Bakeries that decorate biscuits and cakes by hand can't find enough skilled piping staff. We want a floor-standing, dual-station decorating dispenser that one untrained operator can keep supplied.

1. Two stations side by side, each for work up to 330 by 280 mm, 90 mm high and 100 N, spread out. The operator loads one while the other is decorated.
2. Pieces lie loose. The machine must find each one and place its lines within 0.5 mm.
3. Two fillings ready at once, at least 0.5 l of each. Either must reach all of both work areas.
4. It must lay a 2 mm line at 250 mm/s in icing as thick as 30 Pa s, at a feed pressure of up to 5 bar.
5. Head speeds of 600 mm/s level and 400 mm/s vertically, with a payload of 4 kg.
6. If power or air fails, or someone presses stop, nothing may drip and the head may not drop.
7. Whatever touches filling must be food-safe and come apart for washing. Nothing from the drives may fall on the food. Spills must not enter the cabinet.
8. At most 1.95 m wide, 1.8 m deep and 2.0 m high with everything fitted, and 400 kg. Standing work height, 0.75 to 1.0 m. It must roll into place, then stand firm.
9. Site supplies: 230 V, 1.2 kW at most, by a lead with an IEC C13 connector; air at 6 bar, G1/4.
10. It carries our usual 19.5 inch touch monitor, 458 by 280 mm, 2.6 kg, VESA 100.
11. 150 machines a year, middle-priced: cost matters, but not ahead of hygiene.
12. We are a sheet-metal and machining shop. There is no money for moulds or casting patterns. Our sheet is 1,500 mm wide at most, and our mill's travel is about 1 m.

---

**What the icing and the operator ask for**

A 2 mm line at 250 mm/s is π/4 × 2² × 250 = 785 mm³/s, or 0.79 ml/s. At 30 Pa s that flow decides where the filling is kept. The operator's hands are at one station while the head works at the other, so both trays stand still and the head does all the moving.

**An arm from behind**

Moving trays would need a slide per station, under the crumbs. A bridge over the work would put rails on both sides of the trays, within the operator's reach. I choose an arm that comes forward from behind a splash wall. A carriage runs left and right at the back, the whole arm slides through it, and a short vertical slide sits at its end.

The price is overhang. Fully forward, the nozzles are 740 mm ahead of the carriage's middle. The slide and payload, 6 kg, give 6 × 9.81 × 0.74 = 44 N m. The arm with full pots, estimated at 18 kg with its centre 0.33 m ahead, adds 58 N m. Over X blocks 120 mm apart that is 102 / 0.12 / 2 = 425 N a block, plus about 80 N of plain weight, against a rating of 17.8 kN. The Y blocks, 130 mm apart and rated at 7.8 kN, see much the same. Stiffness matters more. The arm's hat section has I of about 1.3 × 10⁶ mm⁴, so 59 N at 675 mm bends it by 59 × 675³ / (3 × 69,000 × 1.3 × 10⁶) = 0.07 mm.

**Filling rides with the head**

Pots in the cabinet would need about 3 m of hose. With an 8 mm bore, πr⁴p/8μL gives 0.56 ml/s at 5 bar before the valve takes its share. That is too little. So two 0.6 l pots stand on the arm under thumb screws, with hoses of about 0.6 m. I estimate 0.9 ml/s through hose, valve and nozzle.

Each valve lifts a 4 mm needle 1.5 mm off a cone seat in a removable nozzle. A 10 mm air cylinder opens it with 40 N. The spring holds it shut with 19 N, against 12.6 mm² × 0.5 MPa = 6 N from the icing, so lost air means a closed valve. Block, bonnet, needle and nozzle are 316, milled or turned. The guide is PTFE and the seals are FKM.

**Three axes**

X and Y use 20 mm lead ball screws, so 600 mm/s is 1,800 rpm, within the motors' 3,000.

- X moves about 32 kg, and its screw's inertia counts as 11 kg more. At 3 m/s² that needs 130 N plus friction; the 400 W motor gives 359 N rated. At its 1,074 N peak it stops from full speed in about 0.024 s.
- Y moves about 24 kg, plus 3 kg for its screw: 80 N, against 181 N from 200 W.
- Z lifts 6 kg: 59 N of weight and 18 N to accelerate, against 181 N from 100 W on a 10 mm lead. Full speed is 2,400 rpm.

Angular-contact pairs take the thrust. X and Y screws also have a floating tail bearing. An in-line Z motor would add its 112 mm and a coupling to the head's height, so it hangs behind the slide and drives by a 1:1 toothed belt.

X needs 825 mm of travel, a 170 mm saddle, two 25 mm buffers and two 40 mm posts: 1,125 mm between columns 1,114 mm apart. So the bed's left end enters the left column, and the motor enters the right one.

**Bed, carriage and arm**

The X bed is 6061 plate, 1,134 mm long. That exceeds the mill's travel, so it needs a longer machine, with seats and shoulders for both rails cut in one set-up. A welded frame isn't flat, so the bed stands on 20 peelable shims. Saddle, Y base, Z base and Z slide are milled 6061.

The arm is extruded 6063. Its section fills less than a quarter of the bar that would enclose it, so a simple die saves most of the milling. Only rail seats, shoulders, the bearing blocks' land and the front end are milled; the other holes are drilled in a jig. A stainless pan hangs beneath it to catch grease.

**Cabinet and worktop**

The frame's posts and rails are 55 mm S235 tube with 2 mm walls, sawn and welded. Skins and columns are laser-cut DC01, bent where the shape needs it. The worktop is 1.5 mm 304. In one piece its blank would be about 1,640 mm deep, so it is two sheets, butt-welded at 1,250 mm from the front.

The cable chain needs room below the arm. It runs in a welded trough, 89 mm deep, with its own drain and nine sealed glands. Kerbs stand round the openings under the columns.

Four castors rated at 150 kg do the rolling. Once the levelling feet are down, the wheels hang 21 mm clear.

**Cameras, light and screen**

A camera looks straight down on each tray from a canopy, between two light bars. The canopy reaches 770 mm forward of its two columns, on bent ribs. The monitor hangs on the right column. A shelf behind the header has no assigned load.

**Leads and stopping**

The arm's motor, signal and air lines pass through the X chain, then the Y chain. The pots' air leaves after the X chain and takes up Y in a free loop. Food hoses run only from pots to head.

On stop, the drives brake at once and the Z brake closes. After 0.2 s safe torque off follows, the motor supply drops and the pots vent.

**Assembly and service**

Weld and coat the frame, hang the doors, fit castors and feet, then lower in the wired backplate. Bed the worktop, shim the bed and build X. The arm comes complete from the bench. Chains, pots, portal, splash wall, canopy, controls, cameras and shelf follow. Then the panels close, and the trays go on last. Pots lift off by hand, and nozzles unscrew with a spanner.

**Check against the brief**

- Stations: met in size and load, but missed in use: loading one while the other is decorated has to wait for guards. Trays are 370 by 320 mm. At the upper limit switch the nozzles clear them by 104 mm. Held only at front and back, a 14 mm plate sees 100 × 320 / 8 / (326 × 14² / 6) = 0.4 MPa, against about 240 MPa for 6061-T6.
- Finding pieces, and 0.5 mm: to be tested, including whether the canopy shakes the cameras.
- Filling volume: met, 0.6 l each.
- Reach: met. With the trays centred, the left nozzle would stop 10 mm short of the right work area's outer edge, while the right nozzle had 55 mm to spare on the left. So both trays, their pins and cameras stand 15 mm left of the machine's middle. That leaves the left nozzle 15 − 10 = 5 mm to spare, and the right one 55 − 15 = 40 mm.
- Line speed: 0.9 against 0.79 ml/s by estimate; to be tested with real icing.
- Speeds and payload: met by calculation.
- Safe failure: missed, because of the Z belt. The valves shut without power or air, and the brake closes without power. A little filling stays in the nozzle below the seat, so dripping is to be tested. The brake acts through the belt, so a broken belt would let the slide fall. The Z motor, with its brake, must go in line with the screw after all, at the cost of a taller head. Its mount, coupling and leads and a higher hood have to be worked out.
- Hygiene: missed as yet, for grease. Drip pan and welded worktop are in place; washing, and tightness at the bolt holes, are to be tested. The hose's material and the seals' food grade must still be specified. The pan lies behind the slide's greased back and the valve cylinders, so grease can still reach the food; both need a shield. The needle's seal lies under its guide, so it comes out only with the guide, and a pressed guide would lock it in. This one is a sliding fit, 0.1 mm smaller than its bore, and the bonnet holds it down on a cone. Once bonnet and nozzle are off, a blunt 4.2 mm nylon pin, not yet among the parts, is to push both out from below for washing.
- Size: met without guards, about 1,735 wide with monitor and air unit, 1,634 deep and 1,773 high. Whether guards and the new station spacing fit into the 215 mm of width left is open. Work height is 884 mm at the trays.
- Mass: estimated at 300 to 350 kg without guards; to be weighed with them.
- Rolling and standing: met. Three of the four castors carry 3 × 150 = 450 kg, against 400 kg, and the feet are rated at 1,000 kg each.
- Supplies: inlet and air port match. Motors rated at 700 W and the 24 V supply at 240 W make 940 W before losses, so the 1.2 kW limit is to be tested at full acceleration.
- Monitor: met, VESA 100. Its 26 N, 153 mm beside the bracket's screws, give 26 × 153 / (4 × 95² / 6) = 0.7 MPa.
- Tooling: met for moulds and patterns, with one extrusion die. Missed for the X bed, 1,134 mm against about 1 m of mill travel: the buyer must say whether it can be cut elsewhere. Cost: not costed.

Two more weak spots remain. The lower Z switch stops the nozzle 4 mm above the tray, but the buffers first touch only 1 mm above it and then yield, by up to 7 mm, so a runaway axis can strike it. Stiffer buffers, or a higher stop and switch, must be worked out. And no guard separates the operator from the moving head; the risk assessment must settle that before sale. Interlocked guards must keep hands from the head, also from the station being loaded. From either work area the hood reaches 58 + 21 − 29 = 50 mm past the middle between the trays, and its hoses further, so the stations must stand at least 100 mm further apart. The nozzles' shared reach has only 5 + 40 = 45 mm to spare, so X travel and width must grow, and the trays' shift to the left be worked out anew.

Six changes aren't in the model that follows, and all hold up its release:

- guards and station spacing
- Z motor in line
- buffers or stop at the lower end of Z
- grease shields at the slide and the valve cylinders
- washing pin
- hose material and food grade of the seals

design.py (build123d, millimetres) builds the pieces and their assembly, and ends with product, the parts list, where each made piece names the folder of its shop programs. Its other words: bodies: what moves as one, the first standing still; joins: how the copies of a body hold; joints: a tree, each at 0 in the pose drawn; stops: copies that meet at the end of a range; loops: pins that close a linkage; couples: gears, screws, belts and cables; springs: their two ends; cables: drawn only; order: each copy with the way it comes from, and how far; show: about six seconds of the product at work; carries: the load of its use; yearly: how many are made in a year; spec: the ratings, loads, sizes and flows of such a product; drives: what moves each axis; tools: tool points with their payload; unit: two parts of one bought reducer or screw. Part 1 of 5:

FILE: design.py
"""Dual-station food decorating robot.

A welded cabinet carries a stainless worktop with two trays, and a portal whose canopy holds cameras and lights.
Behind the splash wall a ball screw moves a carriage in X; on it the whole arm slides in Y, and at the arm's end
a Z slide carries two needle valves, fed from two pressure pots that ride on the arm.
"""

import cmath
import math
from collections import defaultdict
from functools import cache
from itertools import accumulate, pairwise
from typing import NamedTuple

from build123d import *


UP, DOWN, FRONT, BACK, LEFT, RIGHT = (0, 0, 1), (0, 0, -1), (0, -1, 0), (0, 1, 0), (-1, 0, 0), (1, 0, 0)
SIDES = (-1, 1)
OUTWARD = {-1: LEFT, 1: RIGHT}
CUT = Mode.SUBTRACT
ORIGIN = Location()

# ---------------------------------------------------------------- sizes

# Metric threads: pitch, clearance hole, counterbore, cap head, button head (across, high, key), clinch nut (hole, across, high)
PITCH = {3: 0.5, 4: 0.7, 5: 0.8, 6: 1, 8: 1.25, 20: 2.5}
CLEARANCE = {3: 3.4, 4: 4.5, 5: 5.5, 6: 6.6, 8: 9}
COUNTERBORE = {3: 6.5, 4: 8, 5: 9.5, 6: 11}
CAP_HEAD = {3: (5.5, 3, 2.5), 4: (7, 4, 3), 5: (8.5, 5, 4), 6: (10, 6, 5), 8: (13, 8, 6)}
BUTTON_HEAD = {3: (5.7, 1.65, 2), 4: (7.6, 2.2, 2.5), 5: (9.5, 2.75, 3)}
CLINCH_NUT = {3: (4.2, 6.3, 1.5), 4: (5.4, 7.9, 2), 5: (6.4, 8.7, 2)}
RIVET_HOLE, RIVET_NUT_L, RIVET_NUT_THREAD = 6.1, 8.7, 4.5  # blind rivet nut M4, as set
DOWEL, DOWEL_L, DOWEL_TIGHT, DOWEL_SLIP = 5, 12, 4.98, 5.03
WASHER, LARGE_WASHER = (4.3, 9, 0.8), (8.4, 21, 4)
LEAD_IN = 0.5

# Sheet gauges; a bend's inside radius is one thickness
THIN, PANEL, SKIN, HEAVY, BRACKET = 1, 1.2, 1.5, 2, 3

# Cabinet
WIDTH = 1370
DEPTH = 1450  # the arm's tail stays over the worktop
HALF = WIDTH / 2
TUBE, TUBE_WALL, TUBE_R, WELD_VENT = 55, 2, 4, 3.5
GROUND_GAP = 115
FOOT_PLATE = (185, 120, 20)
TABLE_Z, FASCIA, OVERHANG = 870, 92, 3
BEARER = (40, 80)
PAD, PAD_HOLES = (70, 40, 14), 40
FRAME_BOTTOM = GROUND_GAP + FOOT_PLATE[2]
BEARER_TOP = TABLE_Z - SKIN - PAD[2]
FRAME_TOP = BEARER_TOP - BEARER[1]
SILL, LINTEL = FRAME_BOTTOM + TUBE, FRAME_TOP - TUBE
JAMB = HALF - TUBE
POST_X = HALF - TUBE / 2
POST_Y = (SKIN + TUBE / 2, DEPTH - SKIN - TUBE / 2)
RAIL_Z = (FRAME_BOTTOM + TUBE / 2, FRAME_TOP - TUBE / 2)
TRAY_BEARER_Y = 280
FRONT_BEARER_L, FRONT_BEARER_Y, DECK_RIB_X, DECK_FLANGE = 1120, 55, (480, 675), 25
DECK_H = TABLE_Z - SKIN - FRAME_TOP
FLOOR_RAIL_Y = 235
FOOT_X, FOOT_Y, FOOT_D, FOOT_PAD_H, FOOT_THREAD = 660, 36, 90, 12, 20
FOOT_STEM = (48, 160)
CASTOR_X, CASTOR_Y, CASTOR_HOLES, CASTOR_PLATE = 541, 75, 56, 3
WHEEL_D, WHEEL_W, CASTOR_TRAIL, CASTOR_DROP = 62, 30, 22, 63
GUARD_X, GUARD_Z = 661, (634, 751)  # tapped holes in the front

# Strips, doors and latches
BAY_X, BAY_W = (JAMB + TUBE / 2) / 2, JAMB - TUBE / 2
STRIP_H, STRIP_DEEP, STRIP_GAP = 47.5, 30, 1
STRIP_Z = LINTEL - STRIP_H / 2
DOOR_W, DOOR_H, DOOR_DEEP, DOOR_LIFT = 596, 478, 20, 2
DOOR_Z = SILL + DOOR_LIFT + DOOR_H / 2
PIVOT_X, PIVOT_Y, PIVOT_LUG = 612.5, 10.5, (35, 20, 8)
PIVOT_D, PIVOT_L, PIVOT_SCREW, PIVOT_PLAY = 5.5, 4, (8, 20), 0.3  # the dog point of a set screw ISO 4028 M8 x 20
DOOR_SWING = 118
LATCH_X, LATCH_Z, LATCH_PLATE, LATCH_BARREL = 80, 450, (24, 90, 5), 16
DOOR_STOP, DOOR_PAD, DOOR_PAD_SQUEEZE = (20, 70), (15, 60, 3), 1
DOOR_STOP_Y = DOOR_DEEP + DOOR_PAD[2] - DOOR_PAD_SQUEEZE
USB_X, POWER_BUTTON_X, SOCKET_Z, USB_HOLES = (428, 483), 539, 686, 28

# Side and rear panels
PANEL_Z = (FRAME_BOTTOM + 2, FRAME_TOP - 2)
PANEL_SCREW_Z = (250, 450, 650)
REAR_PANEL_W = 680
FAN_Y, FAN_Z, FAN_CUTOUT, FAN_HOLES = 160, {-1: 320, 1: 600}, 122, 136
ISOLATOR_YZ, INLET_YZ, AIR_UNIT_YZ = (900, 600), (900, 320), (900, 560)
INLET_CUTOUT, INLET_HOLES = (27.5, 32), 40  # IEC 60320 C14 with fuse drawer

# Worktop, trays and buttons
DECK_SEAM_Y = 1250  # the top is of two sheets, each less than 1500 wide
TRAY, TRAY_X, TRAY_Y = (370, 320, 14), {-1: -209, 1: 179}, 185  # 15 left of the middle, so that each nozzle reaches all of both
TRAY_PIN_PITCH, TRAY_PIN_Y, TRAY_PIN, TRAY_PIN_PLAY, TRAY_SLOT = 184, 313, (6, 8), 0.1, 8
TRAY_GRIP = (22, 120, 10)  # finger room under each side edge; deep, long, high
BUTTON_PLATE, BUTTON_PLATE_X, BUTTON_Z, BUTTON_PLATE_HOLES = (113, 79), 623, 825.5, (101, 67)
RESET_X, START_X = 653, 593
SPLASH_H, SPLASH_LIP = 100, 16

# Portal
OPENING = 557  # half width between the columns
COLUMN_Y = (600, 850)
AXIS_Y = sum(COLUMN_Y) / 2
COLUMN_X = (OPENING + HALF) / 2
COLUMN_LIP = 22
END_PLATE, END_PLATE_X, END_PLATE_NOTCH, SHOE_T = 6, 600, (656, 128), 8
CABLE_SHAFT, CABLE_SHAFT_X = (52, 120, 8), 626  # wide, long, corner radius
SHAFT_COLLAR = (50, 120, 12)
TIE_BAR, TIE_BAR_Y, TIE_BAR_Z, TIE_LOOP = (90, 20), 684, (985, 1500), (31, 15.5)
COLUMN_BOLT_X, BOLT_ROWS, COLUMN_BOLT_HOLE = 645, 180, 12  # the holes take up 2 each way between weldments
CARRIAGE_PORT = (210, 155)  # opening in the left column: wide, high
MOTOR_PORT = (120, 80)  # opening in the right column
HEADER_Z, CANOPY_Z = 1390, 1605
COLUMN_PLATE, COLUMN_PLATE_Z, COLUMN_PLATE_HOLES = (123, 280), 1198, (104, 264)
GAUGE_Z, KNOB_Z, BLANK_Z = (1283, 1169), (1231, 1119), 1142
SHELF_Z, SHELF_H, GUSSET_Z, GUSSET_FOOT = 1343, 52, 1237, 180
SHELF_SLOT, SHELF_SLOT_X, SHELF_SLOT_Z = (3, 26), 468, 1363
SHELF_END = 1200
MONITOR, MONITOR_X, MONITOR_Y, MONITOR_Z = (458, 280, 45), 774, 565, 1314
VESA = 100  # VESA MIS-D 100
MONITOR_BRACKET_T = 4

# Canopy
CANOPY_FRONT, CANOPY_H, CANOPY_R = -170, 168, 80
CANOPY_DEEP = 1100
CANOPY_Y = CANOPY_FRONT + CANOPY_DEEP / 2
HATCH_X, HATCH_Y, HATCH_GAP = 585, (-140, 545), 3
RIB_X, HATCH_BAR = 565, (40, 20)
NAMEPLATE, NAMEPLATE_Z = (584, 95, 3), 1690
LIGHT, LIGHT_Y, LIGHT_HOLES, LIGHT_SLOT = (800, 36, 20), (10, 360), 780, 6
CAMERA, CAMERA_Z, CAMERA_MOUNT = (29, 29, 42), 1655, (56, 44, 10)
BRIDGE_Y = TRAY_Y + CAMERA[1] / 2 + CAMERA_MOUNT[2]


class Guide(NamedTuple):
    """A profile rail and its block: size 20 to ISO 12090, size 15 of the low series."""
    size: float
    rail_h: float
    screw: int
    sink: float
    height: float
    gap: float
    width: float
    length: float
    steel: float
    holes: tuple
    hole_depth: float


class Motor(NamedTuple):
    flange: float
    length: float
    spigot: float
    circle: float
    shaft: float
    shaft_l: float


class Drive(NamedTuple):
    """A ball screw with its nut and bearings; lengths run from the shoulder at the fixed bearing."""
    name: str
    d: float
    lead: float
    thread: float
    nut_at: float  # where the nut's flange seats
    nut: tuple  # body diameter, length
    flange: tuple  # diameter, width over the flats, bolt circle, angle of the bolts, bolt
    bearing: tuple  # bore, outside, width of the pair
    journal_l: float
    lock_nut: tuple  # across, high
    end_d: float
    end_at: float
    tail: tuple = ()  # floating bearing: bore, outside, width


class Buffer(NamedTuple):
    """A polyurethane stop on a stud; two of them work at each end of an axis."""
    name: str
    d: float
    high: float
    thread: int
    stud: float


class Chain(NamedTuple):
    """A cable chain; from its moving end, x runs towards the bend and z is up."""
    name: str
    pitch: float
    high: float
    links: int
    bend: float  # degrees a link
    reach: complex  # from the moving end to the fixed one, as x + zj
    ends: tuple  # the bodies that carry them
    foot: tuple  # of an end link: width, pitch of its screws


# Guides, screws and motors
RAIL_PITCH, RAIL_END = 60, 10
DATUM = (6, 3)  # a milled shoulder against which a rail or a block is laid: wide, high
GUIDE_20 = Guide(20, 17.5, 5, 8.5, 30, 4.6, 44, 77.5, 50.5, (36, 32), 6)
GUIDE_15 = Guide(15, 12.5, 4, 5.3, 24, 4.5, 34, 56.8, 39.8, (26, 26), 6)
SHORT_GUIDE_15 = GUIDE_15._replace(length=40.1, steel=23.1, holes=(0, 26))
X_MOTOR, Y_MOTOR, Z_MOTOR = Motor(60, 110, 50, 70, 14, 30), Motor(60, 90, 50, 70, 14, 30), Motor(40, 112, 30, 46, 8, 25)
MOTOR_FLANGE, NUT_FLANGE = 7, 10
X_DRIVE = Drive("X", 20, 20, 950, 657, (39, 47), (62, 46, 50, 30, 5), (15, 32, 18), 40, (25, 10), 12, 60, (15, 32, 9))
Y_DRIVE = Drive("Y", 16, 20, 540, 385, (32, 46), (53, 38, 42, 30, 4), (12, 28, 16), 40, (22, 10), 10, 60, (10, 26, 8))
Z_DRIVE = Drive("Z", 12, 10, 182, 107, (24, 38), (40, 30, 32, 45, 4), (8, 22, 14), 21.5, (14, 6.5), 6, 40)
HOUSING = (72, 60, 95)  # across, high, long
HOUSING_BOLTS, HOUSING_ROWS, HOUSING_WINDOW = 56, (-22, -58), (40, -85, -22)
RETAINER, RETAINER_HOLES, SPACER_END = (50, 3), 29, 28
BEARING_NIP = 0.2  # the fixed pair stands so far out of its seat, so that the retainer clamps it
Z_BEARING_SHIM, Z_BEARING_NIP = (16, 22, 0.3), 0.04  # DIN 988; on it the Z pair stands so far out of its seat, and the motor plate clamps it
COUPLING, COUPLING_AT, COUPLING_SCREW = (30, 40), 63, (10.5, 13)
TAIL_L, TAIL_DOWEL_PITCH, NUT_HOUSING_L = 20, 32, 40
# Struck at full speed and peak thrust, the buffers give 6 (X), 9 (Y) and 7 (Z); there is room for 18, 11 and 8
X_BUFFER, Y_BUFFER, Z_BUFFER = Buffer("X buffer", 25, 25, 6, 12), Buffer("Y buffer", 12, 25, 4, 8), Buffer("Buffer", 10, 20, 4, 8)
SWITCH, SWITCH_FOOT, SWITCH_HOLES = (12, 14, 27), 4, 22

X_RANGE, Y_RANGE, Z_RANGE, NEEDLE_LIFT = (-250, 575), (-320, 130), (-53, 53), 1.5  # on its buffers the carriage is 25 from a column
X_OVERRUN, Z_OVERRUN = 10, 3  # from a limit switch to its buffers
HOME_OFFSET = 60  # from a limit switch to the home switch

# X axis
HEAD_X = -195
BED_X, BED_W, BED_T = (-597, 537), 200, 13
BED_SHIM, BED_SHIM_SLOT = (30, 35, 2), (9, 18)
BED_TOP = TABLE_Z + BED_SHIM[2] + BED_T
BED_PAD_X = range(-400, 401, 200)
X_RAIL_L, X_RAIL_MID, X_RAIL_GAUGE, X_BLOCK_PITCH = 1020, -33, 120, 80
SADDLE, SADDLE_DECK, SADDLE_TUNNEL, SADDLE_EAR = (170, 200, 50), (112, 42), (74, 31), 16
SADDLE_SHOULDER = SADDLE_DECK[1] - 12
SADDLE_Z = BED_TOP + GUIDE_20.height
X_LIMITS = [HEAD_X + end + side * (SADDLE[0] / 2 - X_OVERRUN) for side, end in zip(SIDES, X_RANGE)]
X_SWITCH_X = (X_LIMITS[0], X_LIMITS[0] + HOME_OFFSET, X_LIMITS[1])
BUFFER_POST, BUFFER_GAUGE = (40, 30, 75), 108
BUFFER_POST_X = [HEAD_X + end + side * (SADDLE[0] / 2 + X_BUFFER.high + BUFFER_POST[0] / 2) for side, end in zip(SIDES, X_RANGE)]
COVER_W, COVER_LIP = 160, 13

# Y axis
Y_BASE_H, Y_BASE_DECK, Y_BASE_CHANNEL, Y_BASE_WALL, Y_BASE_FOOT = 43, 10, 128, 6, 12
LEDGE_W, LEDGE_Z = 16, -23  # the step on the Y base that carries the chain tray
CARRIAGE_Z = SADDLE_Z + SADDLE[2] + Y_BASE_H
ARM_Z = CARRIAGE_Z + GUIDE_15.height
ARM_ROOM, ARM_WALL, ARM_FOOT, ARM_ROOF, ARM_LAND = (74, 60), 5, 15, 10, (68, 1)
ARM_W, ARM_END = 115, 1175
ARM_SIDE, ARM_H = ARM_ROOM[0] / 2 + ARM_WALL, ARM_ROOM[1] + ARM_ROOF
ARM_TOP = ARM_Z + ARM_H
Y_RAIL_L, Y_RAIL_MID, Y_RAIL_GAUGE, Y_BLOCK_PITCH = 660, 820, ARM_ROOM[0] + GUIDE_15.size, 130
Y_BUFFER_XY = ((-29, 22), (29, 22))
Y_SWITCH_Y, Y_SWITCH_Z = (AXIS_Y - Y_RANGE[1], AXIS_Y - Y_RANGE[1] + HOME_OFFSET, AXIS_Y - Y_RANGE[0]), ARM_Z + ARM_FOOT / 2
FLAG_W, FLAG_GAP = 30, 2  # its edge trips a limit switch half of its width before the buffers
DRIP_PAN_FRONT, DRIP_PAN_Z, DRIP_PAN_H, PAN_EAR, PAN_EAR_Y = 346, 988, 7, 16, (410, 1165)  # its floor is level with the raised nozzles
POT_Y, POT_D, POT_H, POT_BASE, POT_HOLES = (545, 660), 90, 118, (80, 112, 3), (60, 100)
MANIFOLD_Y, JUNCTION_Y = 790, (885, 970)
MANIFOLD, JUNCTION, JUNCTION_ROWS = (44, 66, 30), (40, 54, 24), (-18, 0, 18)
LOOM_D, CLIP_REACH, CLIP_DROP, CLIP_Y, TAIL_CLIP_Y = 15, 14, 4.5, (560, 720, 840), 1090

# Head
HOOD_W, HOOD_Z, HOOD_R = 115, (1095, 1253), 35
HOOD_Y = (330, 460)
HEAD_BOTTOM = 968
SLIDE_W, SLIDE_Y, SLIDE_TOP = 111, (334, 344), 1148
Z_BASE_W, Z_BASE_Y, Z_BASE_BOTTOM, Z_BASE_TOP = HOOD_W - 2 * THIN, (380, 392), 993, 1200
Z_RAIL_X, Z_RAIL_L, Z_RAIL_MID, Z_BLOCK_PITCH = -15, 204, 1097, 42
Z_RAIL_Y = SLIDE_Y[1] + GUIDE_15.height
Z_SCREW_X, Z_SCREW_Y, Z_HEAD_T, Z_PLATE_T, Z_NUT_HOUSING_L = 26, 362, 18, 4, 30
Z_BUFFER_XY = ((24.5, -8), (24.5, 8))
Z_STOP, Z_STOP_X, Z_NUT_PLATE = (13, 32, 22), 49.5, 46
Z_HEAD_TOP = Z_BASE_TOP + Z_HEAD_T
Z_SEAT_DEEP = Z_DRIVE.bearing[2] + Z_BEARING_SHIM[2] - Z_BEARING_NIP
BELT_CENTRES, BELT_W, BELT_T, PULLEY_D, PULLEY_Z = 60, 9, 1.2, 22.2, 1226  # 3M belt of 64 teeth on 24 teeth

# Valves; heights run from the top of the valve block, those of the nozzle from its underside
VALVE_PITCH, VALVE_Y, VALVE_Z = 42, 305, 997
VALVE_BLOCK, VALVE_NECK, VALVE_BLOCK_H = (40, 24, 24), 24, 50
CHAMBER_D, CHAMBER_TOP, INLET_Z, BONNET_NOSE = 8, -20.5, -24, -9.5
GLAND_D, GLAND_FLOOR, GLAND_LAND, SEAL_CORD, BACKUP_H = 8.2, -18, 4.3, 2.5, 5  # the O-ring is squeezed 16%
GLAND_MOUTH, GLAND_LEAD_IN, GUIDE_PLAY = BONNET_NOSE - 0.5, 30, 0.1
BONNET_D, BONNET_NECK, BONNET_STEP, BONNET_H = 18, 16, 17, 60
BONNET_THREAD, BONNET_THREAD_END, BONNET_BORE, BONNET_FLOOR = 10, -7, 5, 9  # M10 x 1
VENT_D, VENT_Z = 2.5, 10.5
NEEDLE_D, NEEDLE_TOP, NEEDLE_THREAD = 4, 17.5, 8
COUPLER_D, COUPLER_Z, COUPLER_THREAD, THIN_NUT = 9, (13, 27), 5, 2
NOZZLE_THREAD, NOZZLE_THREAD_Z, NOZZLE_NOSE = 14, (1.5, 6.5), 12.4  # M14 x 1
NOZZLE_COLLAR, NOZZLE_FLATS, NOZZLE_COLLAR_Z = 17, 15, (-4.5, -0.5)
NOZZLE_IN, NOZZLE_OUT, NOZZLE_BORE, NOZZLE_LAND, NOZZLE_THROAT, SEAT_D = 11, 9, 2, 1, 3, 3.6
NOZZLE_SEAL, NOZZLE_GLAND = (8, 1.5), (11.2, 1.2)  # the O-ring is flush with the bore, keeps the thread dry and is squeezed 20%
FOOD_TUBE, FOOD_BEND, FOOD_LEGS, FOOD_SOCKET, FOOD_LEAN = (8, 1), 16, (6, 20), 3, 8
FOOD_HOSE, UNION = 10, (14, 24)  # the hose's bore is 8
HOLDER_W, HOLDER_H, HOLDER_GAP, CAP_DEEP, CAP_HOLES = 32, 11, 1, 12, 24
CYLINDER_D, CYLINDER_L, CYLINDER_CAP, CYLINDER_BORE = 15, 92, 11, 10
CYLINDER_NOSE, ROD_OUT, ROD_THREAD = 12, 28, 12  # ISO 6432, bore 10: nose M12 x 1.25 x 12, rod M4
CYLINDER_SHIM, PISTON_OUT = 0.5, 10  # shut, the piston stands so far from the rear cap
CYLINDER_Z = BONNET_H + CYLINDER_SHIM
SPRING_WIRE, SPRING_D, SPRING_COILS, SPRING_FREE = 0.9, 9, 7, 31  # 19 N on the shut needle, against 6 N from the icing
SPRING_Z = (COUPLER_Z[1] + THIN_NUT + WASHER[2], CYLINDER_Z - CYLINDER_NOSE)

# Cable chains
X_CHAIN = Chain("X", 42, 36, 19, 48, 96 - 180j, ("carriage", "frame"), (78, 64))
Y_CHAIN = Chain("Y", 32, 25, 15, 34, 100 - 108j, ("arm", "carriage"), (50, 24))
CHAIN_W, CHAIN_CHEEK, CHAIN_BAR, CHAIN_FOOT, CHAIN_SWING = 50, 2.2, 2.5, 2.5, (-50, 3)
CHAIN_LANE, CHAIN_TIER = 7.5, 6.6  # the leads lie in five lanes and two tiers
X_CHAIN_START = (HEAD_X + 152, 1000, 980)
Y_CHAIN_X, Y_CHAIN_Y = HEAD_X + 126, 994
TROUGH_X, TROUGH_W, TROUGH_FLARE, TROUGH_FLANGE = (-100, 675), 150, 20, 22
DRAIN, DRAIN_XY = (25, 1.5, 630), (300, 1055)  # diameter, wall, length
CABLE_GLAND, CABLE_GLAND_PITCH, CABLE_GLAND_Z = 12, 27, 38  # M12 x 1.5
GLAND_RUN_X = TROUGH_X[0] - 200  # leads run rearward here, with room for their bends before the glands

# Backplate and what it carries, as (x, z)
BACKPLATE_W, BACKPLATE_TOP = 900, 830
BACKPLATE_Y = TRAY_BEARER_Y - BEARER[0] / 2 - HEAVY
CABLE_WINDOW, CABLE_WINDOW_X, CABLE_WINDOW_Z = (380, 56, 12), 215, 743
CABLE_TRAY, CABLE_TRAY_Y = (100, 20), (680, 985)
SERVO_DRIVE, SERVO_DRIVE_X, UPPER_ROW = (42, 150, 150), (-390, -320, -250), 570
CONTROLLER, CONTROLLER_X = (160, 110, 36), -100
BOARD, BOARD_HOLES, BOARD_X, BOARD_POST = (100, 70, 1.6), (90, 60), 80, 10
COMPUTER, COMPUTER_X = (230, 150, 70), 310
BOARD_PLUGS = {"supply": (28, -27), "controller": (-14, -27), "arm": (-14, 27), "lights": (18, 27), "dump valve": (32, 27)}
DIN_RAIL_X, LOWER_ROW = (-420, 120), 330
DIN_UNITS = {"Contactor": (-350, 45, 80), "Safety relay": (-270, 45, 110), "Power supply": (-180, 63, 115), "Terminal row": (-60, 130, 60),
             "Breaker": (60, 36, 70)}  # x, wide, deep
DIN_UNIT_H, SECOND_CONTACTOR = 90, -47
FILTER, FILTER_X = (50, 80, 35), 190
EARTH_BAR, EARTH_BAR_X, EARTH_WAYS, EARTH_STUD = (136, 10, 12), 345, range(-45, 46, 9), 5


# ---------------------------------------------------------------- places and screw patterns

def span(width, middle=0):
    return middle - width / 2, middle + width / 2


def grid(xs, ys, zs=(0,)):
    return [(x, y, z) for x in xs for y in ys for z in zs]


def facing(point, way=UP):
    """A place whose z looks along way; on an upright face its y is up."""
    return Location(Plane(point, x_dir={BACK: LEFT, RIGHT: BACK, LEFT: FRONT}.get(way, RIGHT), z_dir=way))


def lying(point, along, up):
    return Location(Plane(point, x_dir=along, z_dir=up))


class Screws(NamedTuple):
    """Screws of one size. Each seat is where a head bears; all pieces of the joint take their holes from it."""
    kind: str
    d: int
    length: float
    seats: list
    grip: float = 0  # from the head to the tube, where they go into rivet nuts


def screws(kind, d, length, way, points, on=(ORIGIN,)):
    return Screws(kind, d, length, [place * facing(p, way) for place in on for p in points])


def tube_screws(grip, way, points):
    return screws("Button screw", 4, 10 if grip < HEAVY else 12, way, points)._replace(grip=grip)


def rail_holes(length):
    count = (length - 2 * RAIL_END) // RAIL_PITCH + 1
    return [(k - (count - 1) / 2) * RAIL_PITCH for k in range(count)]


def rail_screws(guide, length, screw_length, rails):
    return screws("Cap screw", guide.screw, screw_length, UP, grid(rail_holes(length), [0], [guide.rail_h - guide.sink]), rails)


def block_holes(guide, z):
    return grid(sorted(set(span(guide.holes[0]))), span(guide.holes[1]), [z])


def block_screws(guide, length, blocks):
    return screws("Cap screw", guide.screw, length, UP, block_holes(guide, guide.height + length - guide.hole_depth + 0.5), blocks)


def buffers(buffer, way, points, on):
    return screws(buffer.name, buffer.thread, buffer.stud, way, points, [on])


def motor_holes(motor, z):
    side = span(motor.circle * math.cos(math.radians(45)))
    return grid(side, side, [z])


def way_of(place, way=UP):
    """A direction of that place, in the machine's axes."""
    return tuple(round(v, 6) + 0 for v in (place * Pos(way)).position - place.position)


def zero_of(rising, low, high):
    for _ in range(22):
        middle = (low + high) / 2
        low, high = (middle, high) if rising(middle) < 0 else (low, middle)
    return middle


def chain_pivots(chain, headings):
    return list(accumulate((cmath.rect(chain.pitch, math.radians(heading)) for heading in headings), initial=0j))


@cache
def chain_headings(chain, travel=0):
    """Each link's heading once the moving end has gone so far: the upper run slopes to the bend, and the lower run lies flat."""
    def headings(slope, start):
        return [-min(180, min(slope, chain.bend * k) + chain.bend * max(0, k - start)) * (k > 0) for k in range(chain.links)]

    def miss(slope, start):
        return chain_pivots(chain, headings(slope, start))[-1] + travel - chain.reach

    def bend_start(slope):
        return zero_of(lambda start: miss(slope, start).real, 0, chain.links)

    fall = zero_of(lambda slope: -miss(slope, bend_start(slope)).imag, -10, 90)
    return headings(fall, bend_start(fall))


def link_places(chain, at):
    """The middle of each link; both end links stand on their feet."""
    headings = chain_headings(chain)
    middles = [(a + b) / 2 for a, b in pairwise(chain_pivots(chain, headings))]
    return [at * Pos(middle.real, 0, middle.imag) * Rot(0, -heading, 0) for middle, heading in zip(middles, [*headings[:-1], 0])]


def link_bodies(chain):
    return [chain.ends[0], *[f"{chain.name} chain {k}" for k in range(1, chain.links - 1)], chain.ends[1]]


def chain_screws(chain, link):
    return screws("Button screw", 4, 10, UP, grid([-chain.pitch / 4], span(chain.foot[1]), [CHAIN_BAR - chain.high / 2]), [link])


# Cabinet
FRONT_POST_AT = {s: Pos(s * POST_X, POST_Y[0], FRAME_BOTTOM) for s in SIDES}
REAR_POST_AT = {s: Pos(s * POST_X, POST_Y[1], FRAME_BOTTOM) for s in SIDES}
CENTRE_POST_AT = [Pos(0, y, SILL) for y in POST_Y]
FRONT_RAIL_AT = [Pos(0, POST_Y[0], z) for z in RAIL_Z]
REAR_RAIL_AT = [Pos(0, POST_Y[1], z) for z in RAIL_Z]
SIDE_RAIL_AT = [[Pos(s * POST_X, DEPTH / 2, z) * Rot(0, 0, 90 - 90 * s) for s in SIDES] for z in RAIL_Z]
FLOOR_RAIL_AT = Pos(0, FLOOR_RAIL_Y, RAIL_Z[0])
FLOOR_AT = Pos(0, DEPTH / 2, SILL)
FRONT_BEARER_AT = Pos(0, FRONT_BEARER_Y, FRAME_TOP)
DECK_RIB_Y = (FRONT_BEARER_Y, TRAY_BEARER_Y - BEARER[0] / 2)
DECK_RIB_AT = [[Pos(s * x, sum(DECK_RIB_Y) / 2, FRAME_TOP) * Rot(0, 0, 90 + 90 * s * inward) for s in SIDES] for x, inward in zip(DECK_RIB_X, SIDES)]
BEARER_AT = [Pos(0, y, FRAME_TOP + BEARER[1] / 2) for y in (TRAY_BEARER_Y, *span(BOLT_ROWS, AXIS_Y))]
PAD_AT = [[Pos(x, TRAY_BEARER_Y, BEARER_TOP) for x in (*TRAY_X.values(), *span(2 * COLUMN_BOLT_X))],
          *[[Pos(x, y, BEARER_TOP) for x in (*BED_PAD_X, *span(2 * COLUMN_BOLT_X))] for y in span(BOLT_ROWS, AXIS_Y)]]
CORNERS = [(s, end) for end in SIDES for s in SIDES]  # end: -1 front, 1 rear
FOOT_PLATE_AT = [lying((s * HALF, DEPTH / 2 + end * (DEPTH / 2 - SKIN), GROUND_GAP + FOOT_PLATE[2] / 2), (-s, 0, 0), (0, 0, s * end))
                 for s, end in CORNERS]
FOOT_AT = [Pos(s * FOOT_X, DEPTH / 2 + end * (DEPTH / 2 - FOOT_Y), 0) for s, end in CORNERS]
CASTOR_AT = [Pos(s * CASTOR_X, DEPTH / 2 + end * (DEPTH / 2 - CASTOR_Y), GROUND_GAP) * Rot(0, 0, 45 - 45 * s) for s, end in CORNERS]
SKIN_AT = facing((0, SKIN, 0), FRONT)
SIDE_PANEL_AT = {s: facing((s * HALF, DEPTH / 2, sum(PANEL_Z) / 2), OUTWARD[s]) for s in SIDES}
REAR_PANEL_AT = [facing((s * HALF / 2, DEPTH - SKIN, sum(PANEL_Z) / 2), BACK) for s in SIDES]
FAN_AT = {s: facing((s * (HALF + PANEL), FAN_Y, FAN_Z[s]), OUTWARD[s]) for s in SIDES}
ISOLATOR_AT, INLET_AT = (facing((HALF + PANEL, *yz), RIGHT) for yz in (ISOLATOR_YZ, INLET_YZ))
AIR_UNIT_AT = facing((-HALF - PANEL, *AIR_UNIT_YZ), LEFT)
STRIP_AT = {s: facing((s * BAY_X, 0, STRIP_Z), FRONT) for s in SIDES}
USB_AT = [facing((x, SKIN, SOCKET_Z), FRONT) for x in USB_X]
POWER_BUTTON_AT = facing((POWER_BUTTON_X, 0, SOCKET_Z), FRONT)
DOOR_AT = {s: facing((s * BAY_X, 0, DOOR_Z), FRONT) for s in SIDES}
DOOR_STOP_AT = [facing((x, DOOR_STOP_Y, LATCH_Z), FRONT) for x in span(TUBE + DOOR_STOP[0])]
LATCH_AT = {s: facing((s * LATCH_X, 0, LATCH_Z), FRONT) for s in SIDES}

CASTOR_SCREWS = screws("Cap screw", 6, 16, DOWN, grid(span(CASTOR_HOLES), span(CASTOR_HOLES), [-CASTOR_PLATE]), CASTOR_AT)
GUARD_HOLES = screws("Button screw", 5, 8, FRONT, grid(span(2 * GUARD_X), [0], GUARD_Z) + grid((0, *span(GUARD_X)), [0], GUARD_Z[1:]))
SIDE_PANEL_SCREWS = {s: tube_screws(PANEL, OUTWARD[s], grid([s * (HALF + PANEL)], POST_Y, PANEL_SCREW_Z)
                                    + grid([s * (HALF + PANEL)], span(480, DEPTH / 2), RAIL_Z)) for s in SIDES}
REAR_PANEL_SCREWS = tube_screws(PANEL, BACK, grid([x for s in SIDES for x in span(REAR_PANEL_W - 24, s * HALF / 2)], [DEPTH - SKIN + PANEL],
                                                  PANEL_SCREW_Z))
FAN_SCREWS = {s: screws("Button screw", 4, 8, UP, grid(span(FAN_HOLES), span(FAN_HOLES), [3]), [FAN_AT[s]]) for s in SIDES}
ISOLATOR_SCREWS = screws("Button screw", 4, 8, UP, grid(span(48), span(48), [3]), [ISOLATOR_AT])
INLET_SCREWS = screws("Button screw", 3, 6, UP, grid(span(INLET_HOLES), [0], [3]), [INLET_AT])
AIR_UNIT_SCREWS = screws("Button screw", 4, 8, UP, grid(span(120), span(30), [3]), [AIR_UNIT_AT])
STRIP_SCREWS = tube_screws(SKIN, DOWN, grid([s * BAY_X + x for s in SIDES for x in (-240, 0, 240)], [STRIP_DEEP / 2], [LINTEL - SKIN]))
USB_SCREWS = screws("Button screw", 3, 6, UP, grid(span(USB_HOLES), [0], [SKIN]), USB_AT)
PIVOT_Z = span(DOOR_H + 2 * (PIVOT_PLAY + PIVOT_SCREW[1] - PIVOT_L), DOOR_Z)
PIVOT_LUG_Z = (SILL - TUBE_R - PIVOT_LUG[2] / 2, LINTEL - STRIP_H + HEAVY + PIVOT_LUG[2] / 2)
LOWER_PIVOTS = screws("Pivot screw", *PIVOT_SCREW, DOWN, grid(span(2 * PIVOT_X), [PIVOT_Y], PIVOT_Z[:1]))
UPPER_PIVOTS = screws("Pivot screw", *PIVOT_SCREW, UP, grid(span(2 * PIVOT_X), [PIVOT_Y], PIVOT_Z[1:]))
LATCH_HOLES = grid([0], (-25, -60))
LATCH_SCREWS = {s: screws("Button screw", 3, 5, DOWN, LATCH_HOLES, [LATCH_AT[s] * Pos(0, 0, -PANEL)]) for s in SIDES}


# Backplate
def on_backplate(x, z, out=0):
    return facing((x, BACKPLATE_Y - out, z), FRONT)


def ear_screws(size, pitch, on=(ORIGIN,)):
    """Screws through the ears above and below a boxed unit."""
    return screws("Button screw", 4, 8, UP, grid(sorted(set(span(pitch))), span(size[1] + 16), [HEAVY]), on)


BACKPLATE_AT = Pos(0, BACKPLATE_Y + HEAVY, SILL + THIN)
SERVO_DRIVE_AT = [on_backplate(x, UPPER_ROW) for x in SERVO_DRIVE_X]
CONTROLLER_AT, COMPUTER_AT, FILTER_AT = on_backplate(CONTROLLER_X, UPPER_ROW), on_backplate(COMPUTER_X, UPPER_ROW), on_backplate(FILTER_X, LOWER_ROW)
BOARD_AT = on_backplate(BOARD_X, UPPER_ROW, BOARD_POST)
DIN_RAIL_AT = on_backplate(sum(DIN_RAIL_X) / 2, LOWER_ROW)
BACKPLATE_TOP_SCREWS = tube_screws(HEAVY, FRONT, grid((-400, 0, 400), [BACKPLATE_Y], [BACKPLATE_TOP - 15]))
BACKPLATE_FOOT_SCREWS = tube_screws(HEAVY + THIN, UP, grid((-435, 0, 435), [FLOOR_RAIL_Y], [SILL + THIN + HEAVY]))
UNIT_SCREWS = [ear_screws(SERVO_DRIVE, 0, SERVO_DRIVE_AT), ear_screws(CONTROLLER, 0, [CONTROLLER_AT]), ear_screws(COMPUTER, 200, [COMPUTER_AT]),
               ear_screws(FILTER, 0, [FILTER_AT])]
DIN_RAIL_SCREWS = screws("Button screw", 4, 6, UP, grid((-255, 20, 255), [0], [THIN]), [DIN_RAIL_AT])
BOARD_POSTS = screws("Board standoff", 3, 6, UP, grid(span(BOARD_HOLES[0]), span(BOARD_HOLES[1]), [-BOARD_POST]), [BOARD_AT])
BOARD_SCREWS = screws("Button screw", 3, 6, UP, [(0, 0, BOARD_POST + BOARD[2])], BOARD_POSTS.seats)
EARTH_BAR_AT = on_backplate(EARTH_BAR_X, LOWER_ROW)
EARTH_BAR_SCREWS = screws("Cap screw", 4, 16, UP, grid(span(EARTH_BAR[0] - 12), [0], [EARTH_BAR[2]]), [EARTH_BAR_AT])

# Worktop
WORKTOP_AT = Pos(0, DEPTH / 2, TABLE_Z)
TRAY_AT = {s: Pos(x, TRAY_Y, TABLE_Z) for s, x in TRAY_X.items()}
TRAY_PIN_AT = [Pos(x, TRAY_PIN_Y, TABLE_Z - SKIN) for middle in TRAY_X.values() for x in span(TRAY_PIN_PITCH, middle)]
BUTTON_PLATE_AT = {s: facing((s * BUTTON_PLATE_X, -OVERHANG, BUTTON_Z), FRONT) for s in SIDES}
STOP_AT, RESET_AT, START_AT = (facing((x, -OVERHANG - SKIN, BUTTON_Z), FRONT) for x in (-BUTTON_PLATE_X, RESET_X, START_X))
SPLASH_AT = Pos(0, COLUMN_Y[0], TABLE_Z)
SHAFT_COLLAR_AT = [Pos(x, AXIS_Y, TABLE_Z - SKIN) for x in span(2 * CABLE_SHAFT_X)]
BUTTON_PLATE_SCREWS = screws("Button screw", 4, 6, UP, grid(span(BUTTON_PLATE_HOLES[0]), span(BUTTON_PLATE_HOLES[1]), [SKIN]),
                             BUTTON_PLATE_AT.values())
SPLASH_SCREWS = screws("Button screw", 5, 8, FRONT, grid([x for s in SIDES for x in span(74, s * COLUMN_X)], [-HEAVY], [55]), [SPLASH_AT])

# Portal and canopy
COLUMN_AT = {s: Pos(s * OPENING, AXIS_Y, TABLE_Z) for s in SIDES}
COLUMN_COVER_AT = {s: facing((s * (HALF - THIN), AXIS_Y, (TABLE_Z + CANOPY_Z) / 2), OUTWARD[s]) for s in SIDES}
COLUMN_PLATE_AT = {s: facing((s * COLUMN_X, COLUMN_Y[0], COLUMN_PLATE_Z), FRONT) for s in SIDES}
GAUGE_AT, REGULATOR_AT = ([facing((-COLUMN_X, COLUMN_Y[0] - SKIN, z), FRONT) for z in heights] for heights in (GAUGE_Z, KNOB_Z))
BLANK_AT = facing((COLUMN_X, COLUMN_Y[0] - SKIN, BLANK_Z), FRONT)
MONITOR_GROMMET_AT = facing((HALF, 645, 1128), RIGHT)
TIE_BAR_AT = [Pos(OPENING + HEAVY + TIE_BAR[0], TIE_BAR_Y, z) for z in TIE_BAR_Z]
HEADER_AT = Pos(0, COLUMN_Y[0], HEADER_Z)
GUSSET_AT = {s: Pos(s * OPENING, COLUMN_Y[1], SHELF_Z) for s in SIDES}
SHELF_DEEP = SHELF_END - COLUMN_Y[1] - 2
SHELF_AT = facing((0, SHELF_END - SHELF_DEEP / 2, SHELF_Z), DOWN)
MONITOR_AT = facing((MONITOR_X, MONITOR_Y, MONITOR_Z), FRONT)
MONITOR_BRACKET_AT = Pos(HALF, COLUMN_Y[0], MONITOR_Z)
CANOPY_AT = Pos(0, 0, CANOPY_Z)
HATCH_BAR_AT = [Pos(0, y, CANOPY_Z + SKIN + HATCH_BAR[1] / 2) * Rot(0, 0, turn) for y, turn in zip(HATCH_Y, (0, 180))]
NAMEPLATE_AT = facing((0, CANOPY_FRONT, NAMEPLATE_Z), FRONT)
LIGHT_AT = [Pos(0, y, CANOPY_Z + SKIN) for y in LIGHT_Y]
CAMERA_AT = [Pos(x, TRAY_Y, CAMERA_Z) for x in TRAY_X.values()]
CAMERA_MOUNT_AT = [facing((x, BRIDGE_Y, CAMERA_Z + CAMERA[2] / 2), FRONT) for x in TRAY_X.values()]


def end_plate_at(side, z):
    return Pos(side * END_PLATE_X, AXIS_Y, z) * Rot(0, 0, 90 - 90 * side)


def pad_bolts(pads, z):
    return grid([x for pad in pads for x in span(PAD_HOLES, pad)], span(BOLT_ROWS, AXIS_Y), [z])


COLUMN_BOLTS = screws("Cap screw", 8, 20, UP, pad_bolts(span(2 * COLUMN_BOLT_X), TABLE_Z + END_PLATE + LARGE_WASHER[2]))
CANOPY_BOLTS = screws("Cap screw", 8, 20, DOWN, pad_bolts(span(2 * COLUMN_BOLT_X), CANOPY_Z - END_PLATE - LARGE_WASHER[2]))
COLUMN_COVER_SCREWS = {s: screws("Button screw", 4, 6, UP, grid(span(222), (-310, 0, 310), [THIN]), [COLUMN_COVER_AT[s]]) for s in SIDES}
COLUMN_PLATE_SCREWS = screws("Button screw", 4, 6, UP, grid(span(COLUMN_PLATE_HOLES[0]), span(COLUMN_PLATE_HOLES[1]), [SKIN]),
                             COLUMN_PLATE_AT.values())
GUSSET_SCREWS = screws("Button screw", 5, 8, BACK, grid(span(2 * (OPENING + 24)), [COLUMN_Y[1] + BRACKET], (1255, 1315, 1375)))
SHELF_SCREWS = [screws("Button screw", 5, 8, OUTWARD[-s], grid([s * (OPENING - SKIN)], (890, 1030, 1170), [SHELF_Z + 30])) for s in SIDES]
MONITOR_BRACKET_SCREWS = screws("Button screw", 5, 10, FRONT, grid(span(70, COLUMN_X), [COLUMN_Y[0] - MONITOR_BRACKET_T], (1358, 1392, 1426)))
MONITOR_SCREWS = screws("Button screw", 4, 10, DOWN, grid(span(VESA), span(VESA), [-MONITOR_BRACKET_T]), [MONITOR_AT])
HATCH_SIDE_SCREWS = screws("Button screw", 4, 6, DOWN, grid(span(2 * RIB_X + 18), (20, 360), [CANOPY_Z]))
HATCH_BAR_SCREWS = tube_screws(SKIN, DOWN, grid((-400, 0, 400), (HATCH_Y[0] + 11, HATCH_Y[1] - 11), [CANOPY_Z]))
NAMEPLATE_SCREWS = screws("Button screw", 3, 6, UP, grid((0, *span(NAMEPLATE[0] - 12)), span(NAMEPLATE[1] - 12), [NAMEPLATE[2]]), [NAMEPLATE_AT])
LIGHT_SCREWS = screws("Button screw", 4, 8, DOWN, grid(span(LIGHT_HOLES), [0], [-SKIN]), LIGHT_AT)
CAMERA_SCREWS = [screws("Cap screw", 3, 10, DOWN, grid(span(20), [0], [3.5]), [at]) for at in CAMERA_MOUNT_AT]
CAMERA_MOUNT_SCREWS = screws("Cap screw", 4, 16, UP, grid(span(44), [0], [CAMERA_MOUNT[2]]), CAMERA_MOUNT_AT)

# Ball screw drives: z runs along the screw from its fixed shoulder, y away from the face that carries the drive
X_SHOULDER = HEAD_X + X_DRIVE.nut_at - NUT_HOUSING_L / 2
Y_SHOULDER = AXIS_Y + Y_DRIVE.nut_at - NUT_HOUSING_L / 2
Z_SHOULDER = Z_HEAD_TOP - Z_DRIVE.bearing[2]
DRIVE_AT = {X_DRIVE: lying((X_SHOULDER, AXIS_Y, BED_TOP + HOUSING[1] / 2), FRONT, LEFT),
            Y_DRIVE: lying((HEAD_X, Y_SHOULDER, ARM_Z + HOUSING[1] / 2), LEFT, FRONT),
            Z_DRIVE: lying((HEAD_X + Z_SCREW_X, Z_SCREW_Y, Z_SHOULDER), RIGHT, DOWN)}
NUT_AT = {drive: at * Pos(0, 0, drive.nut_at) for drive, at in DRIVE_AT.items()}
NUT_REACH = {X_DRIVE: SADDLE_TUNNEL[1], Y_DRIVE: HOUSING[1] / 2 + GUIDE_15.height,
             Z_DRIVE: Z_SCREW_Y - SLIDE_Y[1]}  # from the screw to the face that the nut pushes
MOTOR_AT = {X_DRIVE: DRIVE_AT[X_DRIVE] * Pos(0, 0, -HOUSING[2]) * Rot(0, 0, 90),
            Y_DRIVE: DRIVE_AT[Y_DRIVE] * Pos(0, 0, -HOUSING[2]) * Rot(0, 0, 90),
            Z_DRIVE: Pos(HEAD_X + Z_SCREW_X, Z_SCREW_Y + BELT_CENTRES, Z_HEAD_TOP)}
LEVEL_DRIVES = (X_DRIVE, Y_DRIVE)
SHAFT_AT = {drive: at * Pos(0, 0, BEARING_NIP if drive in LEVEL_DRIVES else -Z_BEARING_NIP) for drive, at in DRIVE_AT.items()}
TAIL_AT = {drive: DRIVE_AT[drive] * Pos(0, 0, drive.thread) for drive in LEVEL_DRIVES}


def flange_holes(drive, z):
    _, _, circle, angle, _ = drive.flange
    return grid(span(circle * math.cos(math.radians(angle))), span(circle * math.sin(math.radians(angle))), [z])


FLANGE_SCREWS = {drive: screws("Cap screw", drive.flange[4], 20 if drive is X_DRIVE else 16, UP, flange_holes(drive, NUT_FLANGE), [at])
                 for drive, at in NUT_AT.items()}
HOUSING_SCREWS = {drive: screws("Cap screw", 6, 60, BACK, grid(span(HOUSING_BOLTS), [20.5], HOUSING_ROWS), [DRIVE_AT[drive]])
                  for drive in LEVEL_DRIVES}
HOUSING_DOWELS = {drive: [DRIVE_AT[drive] * facing((x, -HOUSING[1] / 2, sum(HOUSING_ROWS) / 2), BACK) for x in span(HOUSING_BOLTS)]
                  for drive in LEVEL_DRIVES}
TAIL_SCREWS = {drive: screws("Cap screw", 6, 60, BACK, grid(span(HOUSING_BOLTS), [20.5], [TAIL_L / 2]), [TAIL_AT[drive]]) for drive in LEVEL_DRIVES}
TAIL_DOWELS = {drive: [at * facing((x, -HOUSING[1] / 2, TAIL_L / 2), BACK) for x in span(TAIL_DOWEL_PITCH)] for drive, at in TAIL_AT.items()}
RETAINER_SCREWS = {drive: screws("Cap screw", 4, 10, UP, grid(span(RETAINER_HOLES), span(RETAINER_HOLES), [RETAINER[1]]), [SHAFT_AT[drive]])
                   for drive in LEVEL_DRIVES}
MOTOR_SCREWS = {drive: screws("Cap screw", 5, 16, DOWN, motor_holes(X_MOTOR, -MOTOR_FLANGE), [MOTOR_AT[drive]]) for drive in LEVEL_DRIVES}
NUT_HOUSING_SCREWS = {drive: screws("Cap screw", 5, 16, BACK, grid(span(32), [NUT_REACH[drive] + 6], span(20, -NUT_HOUSING_L / 2)), [NUT_AT[drive]])
                      for drive in LEVEL_DRIVES}
NUT_HOUSING_SCREWS[Z_DRIVE] = screws("Cap screw", 4, 12, BACK, grid(span(35), [NUT_REACH[Z_DRIVE] + 5.5], span(16, -Z_NUT_HOUSING_L / 2)),
                                     [NUT_AT[Z_DRIVE]])
NUT_BUFFERS = {X_DRIVE: [],  # those of X are on the saddle
               **{drive: [buffers(buffer, way, [(*xy, z) for xy in pair], NUT_AT[drive]) for way, z in ((UP, 0), (DOWN, -length))]
                  for drive, buffer, pair, length in ((Y_DRIVE, Y_BUFFER, Y_BUFFER_XY, NUT_HOUSING_L),
                                                      (Z_DRIVE, Z_BUFFER, Z_BUFFER_XY, Z_NUT_HOUSING_L))}}


def switch_screws(places):
    return screws("Cap screw", 3, 10, UP, grid(span(SWITCH_HOLES), [0], [SWITCH_FOOT]), places)


# X axis
BED_AT = Pos(0, AXIS_Y, BED_TOP - BED_T)
X_RAIL_AT = [Pos(X_RAIL_MID, y, BED_TOP) for y in span(X_RAIL_GAUGE, AXIS_Y)]
X_BLOCK_AT = [Pos(p) for p in grid(span(X_BLOCK_PITCH, HEAD_X), span(X_RAIL_GAUGE, AXIS_Y), [BED_TOP])]
X_SWITCH_AT = [Pos(x, AXIS_Y - BED_W / 2 + 8, BED_TOP) for x in X_SWITCH_X]
SADDLE_AT = Pos(HEAD_X, AXIS_Y, SADDLE_Z)
BUFFER_POST_AT = [Pos(p) for p in grid(BUFFER_POST_X, span(BUFFER_GAUGE, AXIS_Y), [BED_TOP])]
X_COVER_AT = Pos(0, AXIS_Y, BED_TOP + BUFFER_POST[2])
BED_BOLTS = screws("Cap screw", 8, 25, UP, pad_bolts(BED_PAD_X, BED_TOP))
X_RAIL_SCREWS = rail_screws(GUIDE_20, X_RAIL_L, 20, X_RAIL_AT)
X_BLOCK_SCREWS = block_screws(GUIDE_20, 30, X_BLOCK_AT)
X_BUFFERS = [buffers(X_BUFFER, OUTWARD[s], grid([s * SADDLE[0] / 2], span(BUFFER_GAUGE), [SADDLE_SHOULDER / 2]), SADDLE_AT) for s in SIDES]
BUFFER_POST_SCREWS = screws("Cap screw", 6, 60, UP, grid(span(24), [0], [48]), BUFFER_POST_AT)
X_COVER_SCREWS = screws("Button screw", 5, 10, UP, [(0, 0, BUFFER_POST[2] + SKIN)], BUFFER_POST_AT)

# Carriage, arm and chains
CARRIAGE_AT = Pos(HEAD_X, AXIS_Y, CARRIAGE_Z)
ARM_AT = Pos(HEAD_X, Z_BASE_Y[1], ARM_Z)
ARM_L = ARM_END - Z_BASE_Y[1]
Y_RAIL_AT = [lying((x, Y_RAIL_MID, ARM_Z), BACK, DOWN) for x in span(Y_RAIL_GAUGE, HEAD_X)]
Y_BLOCK_AT = [lying((x, y, ARM_Z), BACK, DOWN) for y in span(Y_BLOCK_PITCH, AXIS_Y) for x in span(Y_RAIL_GAUGE, HEAD_X)]
Y_SWITCH_AT = [facing((HEAD_X + ARM_W / 2, y, Y_SWITCH_Z), RIGHT) for y in Y_SWITCH_Y]
DRIP_PAN_AT = facing((HEAD_X, (DRIP_PAN_FRONT + ARM_END) / 2, DRIP_PAN_Z), DOWN)
POT_AT = {s: Pos(HEAD_X, y, ARM_TOP) * Rot(0, 0, 90 - 90 * s) for s, y in zip(SIDES, POT_Y)}  # each outlet looks to its valve's side

MANIFOLD_AT, JUNCTION_AT = Pos(HEAD_X, MANIFOLD_Y, ARM_TOP), [Pos(HEAD_X, y, ARM_TOP) for y in JUNCTION_Y]
CLIP_AT = {s: [lying((HEAD_X + s * ARM_SIDE, y, ARM_TOP - CLIP_DROP), DOWN, OUTWARD[s]) for y in places]
           for s, places in zip(SIDES, ((*CLIP_Y, TAIL_CLIP_Y), CLIP_Y))}
Y_CHAIN_SEAT = CARRIAGE_Z + LEDGE_Z + BRACKET - Y_CHAIN.reach.imag  # where the moving end stands
X_CHAIN_SEAT = X_CHAIN_START[2] - X_CHAIN.high / 2 - CHAIN_FOOT
CHAIN_AT = {X_CHAIN: Pos(X_CHAIN_START), Y_CHAIN: lying((Y_CHAIN_X, Y_CHAIN_Y, Y_CHAIN_SEAT + CHAIN_FOOT + Y_CHAIN.high / 2), FRONT, UP)}
LINK_AT = {chain: link_places(chain, at) for chain, at in CHAIN_AT.items()}
TROUGH_FLOOR = X_CHAIN_SEAT + X_CHAIN.reach.imag
TROUGH_AT = Pos(sum(TROUGH_X) / 2, X_CHAIN_START[1], TROUGH_FLOOR)
TROUGH_DEEP = TABLE_Z - SKIN - TROUGH_FLOOR
TROUGH_END_AT = {s: facing((x, X_CHAIN_START[1], TROUGH_FLOOR), OUTWARD[s]) for s, x in zip(SIDES, TROUGH_X)}
DRAIN_AT = Pos(*DRAIN_XY, TROUGH_FLOOR)
CHAIN_LEADS = {"Y encoder": (-2, -1), "Y motor": (-1, -1), "valve air": (0, -1), "Z encoder": (1, -1), "Z motor": (2, -1),
               "switches": (-1, 1), "loads": (0, 1), "left pot": (1, 1), "right pot": (2, 1)}  # lane, tier
CABLE_GLAND_AT = {name: TROUGH_END_AT[-1] * facing((-lane * CABLE_GLAND_PITCH, CABLE_GLAND_Z + tier * CABLE_GLAND_PITCH / 2, 0), DOWN)
                  for name, (lane, tier) in CHAIN_LEADS.items()}
CHAIN_TRAY_AT = CARRIAGE_AT * Pos(0, 0, LEDGE_Z)
CHAIN_BRACKET_AT = Pos(HEAD_X + ARM_SIDE, Y_CHAIN_Y - Y_CHAIN.pitch / 4, ARM_Z)
EAR_Y = SADDLE[1] - SADDLE_EAR
Y_BASE_SCREWS = [screws("Cap screw", 6, length, UP, grid([x], span(EAR_Y), [length - 10 - Y_BASE_H]), [CARRIAGE_AT])
                 for x, length in zip(span(SADDLE[0] - 15), (20, 40))]
Y_BASE_DOWELS = [CARRIAGE_AT * Pos(s * (Y_BASE_CHANNEL / 2 + 5.5), s * EAR_Y / 2, -Y_BASE_H) for s in SIDES]
Y_RAIL_SCREWS = rail_screws(GUIDE_15, Y_RAIL_L, 16, Y_RAIL_AT)
Y_BLOCK_SCREWS = block_screws(GUIDE_15, 10, Y_BLOCK_AT)
FLAG_SCREWS = screws("Button screw", 4, 10, UP, grid([72], span(16), [BRACKET]), [CARRIAGE_AT])
CHAIN_TRAY_SCREWS = screws("Button screw", 5, 12, UP, grid([(SADDLE[0] + LEDGE_W) / 2 + 1], (*span(60), *span(170)), [BRACKET]), [CHAIN_TRAY_AT])
CHAIN_BRACKET_SCREWS = screws("Button screw", 4, 10, UP, grid([8.5], span(16), [ARM_FOOT + BRACKET]), [CHAIN_BRACKET_AT])
CHAIN_SCREWS = {chain: [chain_screws(chain, links[0]), chain_screws(chain, links[-1])] for chain, links in LINK_AT.items()}
CLIP_SCREWS = [screws("Button screw", 4, 8, UP, [(0, 0, HEAVY)], CLIP_AT[s]) for s in SIDES]
DRIP_PAN_SCREWS = [screws("Cap screw", 4, 10, OUTWARD[s], grid([HEAD_X + s * (ARM_W / 2 + THIN)], PAN_EAR_Y, [ARM_Z + ARM_FOOT / 2])) for s in SIDES]
POT_SCREWS = screws("Thumb screw", 4, 10, UP, [(s * POT_HOLES[0] / 2, s * POT_HOLES[1] / 2, POT_BASE[2]) for s in SIDES], POT_AT.values())
ARM_UNIT_SCREWS = [screws("Button screw", 4, 10, UP, grid([0], span(size[1] + 16), [3]), places)
                   for size, places in ((MANIFOLD, [MANIFOLD_AT]), (JUNCTION, JUNCTION_AT))]

# Head
Z_BASE_AT = Pos(HEAD_X, Z_BASE_Y[0], Z_BASE_BOTTOM)
Z_HEAD_AT = Pos(HEAD_X, Z_SCREW_Y, Z_HEAD_TOP)
Z_STOP_AT = Pos(HEAD_X + Z_STOP_X, Z_BASE_Y[0], Z_SHOULDER - Z_DRIVE.nut_at + Z_RANGE[0] - Z_BUFFER.high)
SLIDE_AT = Pos(HEAD_X, SLIDE_Y[1], HEAD_BOTTOM)
HOOD_AT = Pos(HEAD_X, HOOD_Y[0], HOOD_Z[0])
HOOD_SIDE_AT = [HOOD_AT * Pos(x, 0, 0) for x in span(HOOD_W - THIN)]
Z_RAIL_AT = lying((HEAD_X + Z_RAIL_X, Z_RAIL_Y, Z_RAIL_MID), UP, FRONT)
Z_BLOCK_AT = [Z_RAIL_AT * Pos(x, 0, 0) for x in span(Z_BLOCK_PITCH)]
Z_DOG_X, Z_DOG_Z = HEAD_X - 47, 1118
Z_SWITCH_AT = [lying((Z_DOG_X, Z_BASE_Y[0], Z_DOG_Z + end + s * (CAP_HEAD[8][0] / 2 - Z_OVERRUN)), UP, FRONT) for s, end in zip(SIDES, Z_RANGE)]
PULLEY_AT = [Pos(HEAD_X + Z_SCREW_X, Z_SCREW_Y + y, PULLEY_Z) for y in (0, BELT_CENTRES)]
VALVE_AT = {s: Pos(HEAD_X + s * VALVE_PITCH / 2, VALVE_Y, VALVE_Z) for s in SIDES}
HOLDER_AT = {s: at * Pos(0, 0, BONNET_STEP + HOLDER_H / 2) for s, at in VALVE_AT.items()}
Z_BASE_SCREWS = screws("Cap screw", 5, 16, FRONT, grid(span(Y_RAIL_GAUGE), [-6], [ARM_FOOT / 2]) + grid(span(72), [-6], [ARM_H - ARM_ROOF / 2]),
                       [ARM_AT])
Z_BASE_DOWELS = [ARM_AT * facing((x, 0, ARM_H - ARM_ROOF / 2), FRONT) for x in span(46)]
Z_RAIL_SCREWS = rail_screws(GUIDE_15, Z_RAIL_L, 16, [Z_RAIL_AT])
Z_BLOCK_SCREWS = block_screws(SHORT_GUIDE_15, 10, Z_BLOCK_AT)
Z_HEAD_SCREWS = screws("Cap screw", 5, 20, UP, grid((-32, -6, 44), [sum(Z_BASE_Y) / 2 - Z_SCREW_Y], [-7]), [Z_HEAD_AT])
Z_PLATE_SCREWS = screws("Button screw", 4, 10, UP, grid(span(40, Z_SCREW_X), (-9, 12), [Z_PLATE_T]), [Z_HEAD_AT])
Z_MOTOR_SCREWS = screws("Cap screw", 4, 16, DOWN, motor_holes(Z_MOTOR, -MOTOR_FLANGE), [MOTOR_AT[Z_DRIVE]])
Z_STOP_SCREWS = screws("Cap screw", 4, 30, FRONT, grid([0], [-21], span(Z_STOP[2] / 2, -Z_STOP[2] / 2)), [Z_STOP_AT])
Z_DOG = screws("Cap screw", 8, 10, BACK, [(Z_DOG_X, SLIDE_Y[1], Z_DOG_Z)])  # its head passes the switches at 1 mm
HOOD_SCREWS = [screws("Button screw", 3, 6, OUTWARD[s], grid([HEAD_X + s * HOOD_W / 2], [sum(Z_BASE_Y) / 2], (1110, 1150))) for s in SIDES]
HOLDER_SCREWS = screws("Cap screw", 4, 12, BACK, grid(span(12), [SLIDE_Y[1] - VALVE_Y - 4.5]), HOLDER_AT.values())
CLAMP_SCREWS = screws("Cap screw", 4, 20, FRONT, grid(span(CAP_HOLES), [-CAP_DEEP]), HOLDER_AT.values())
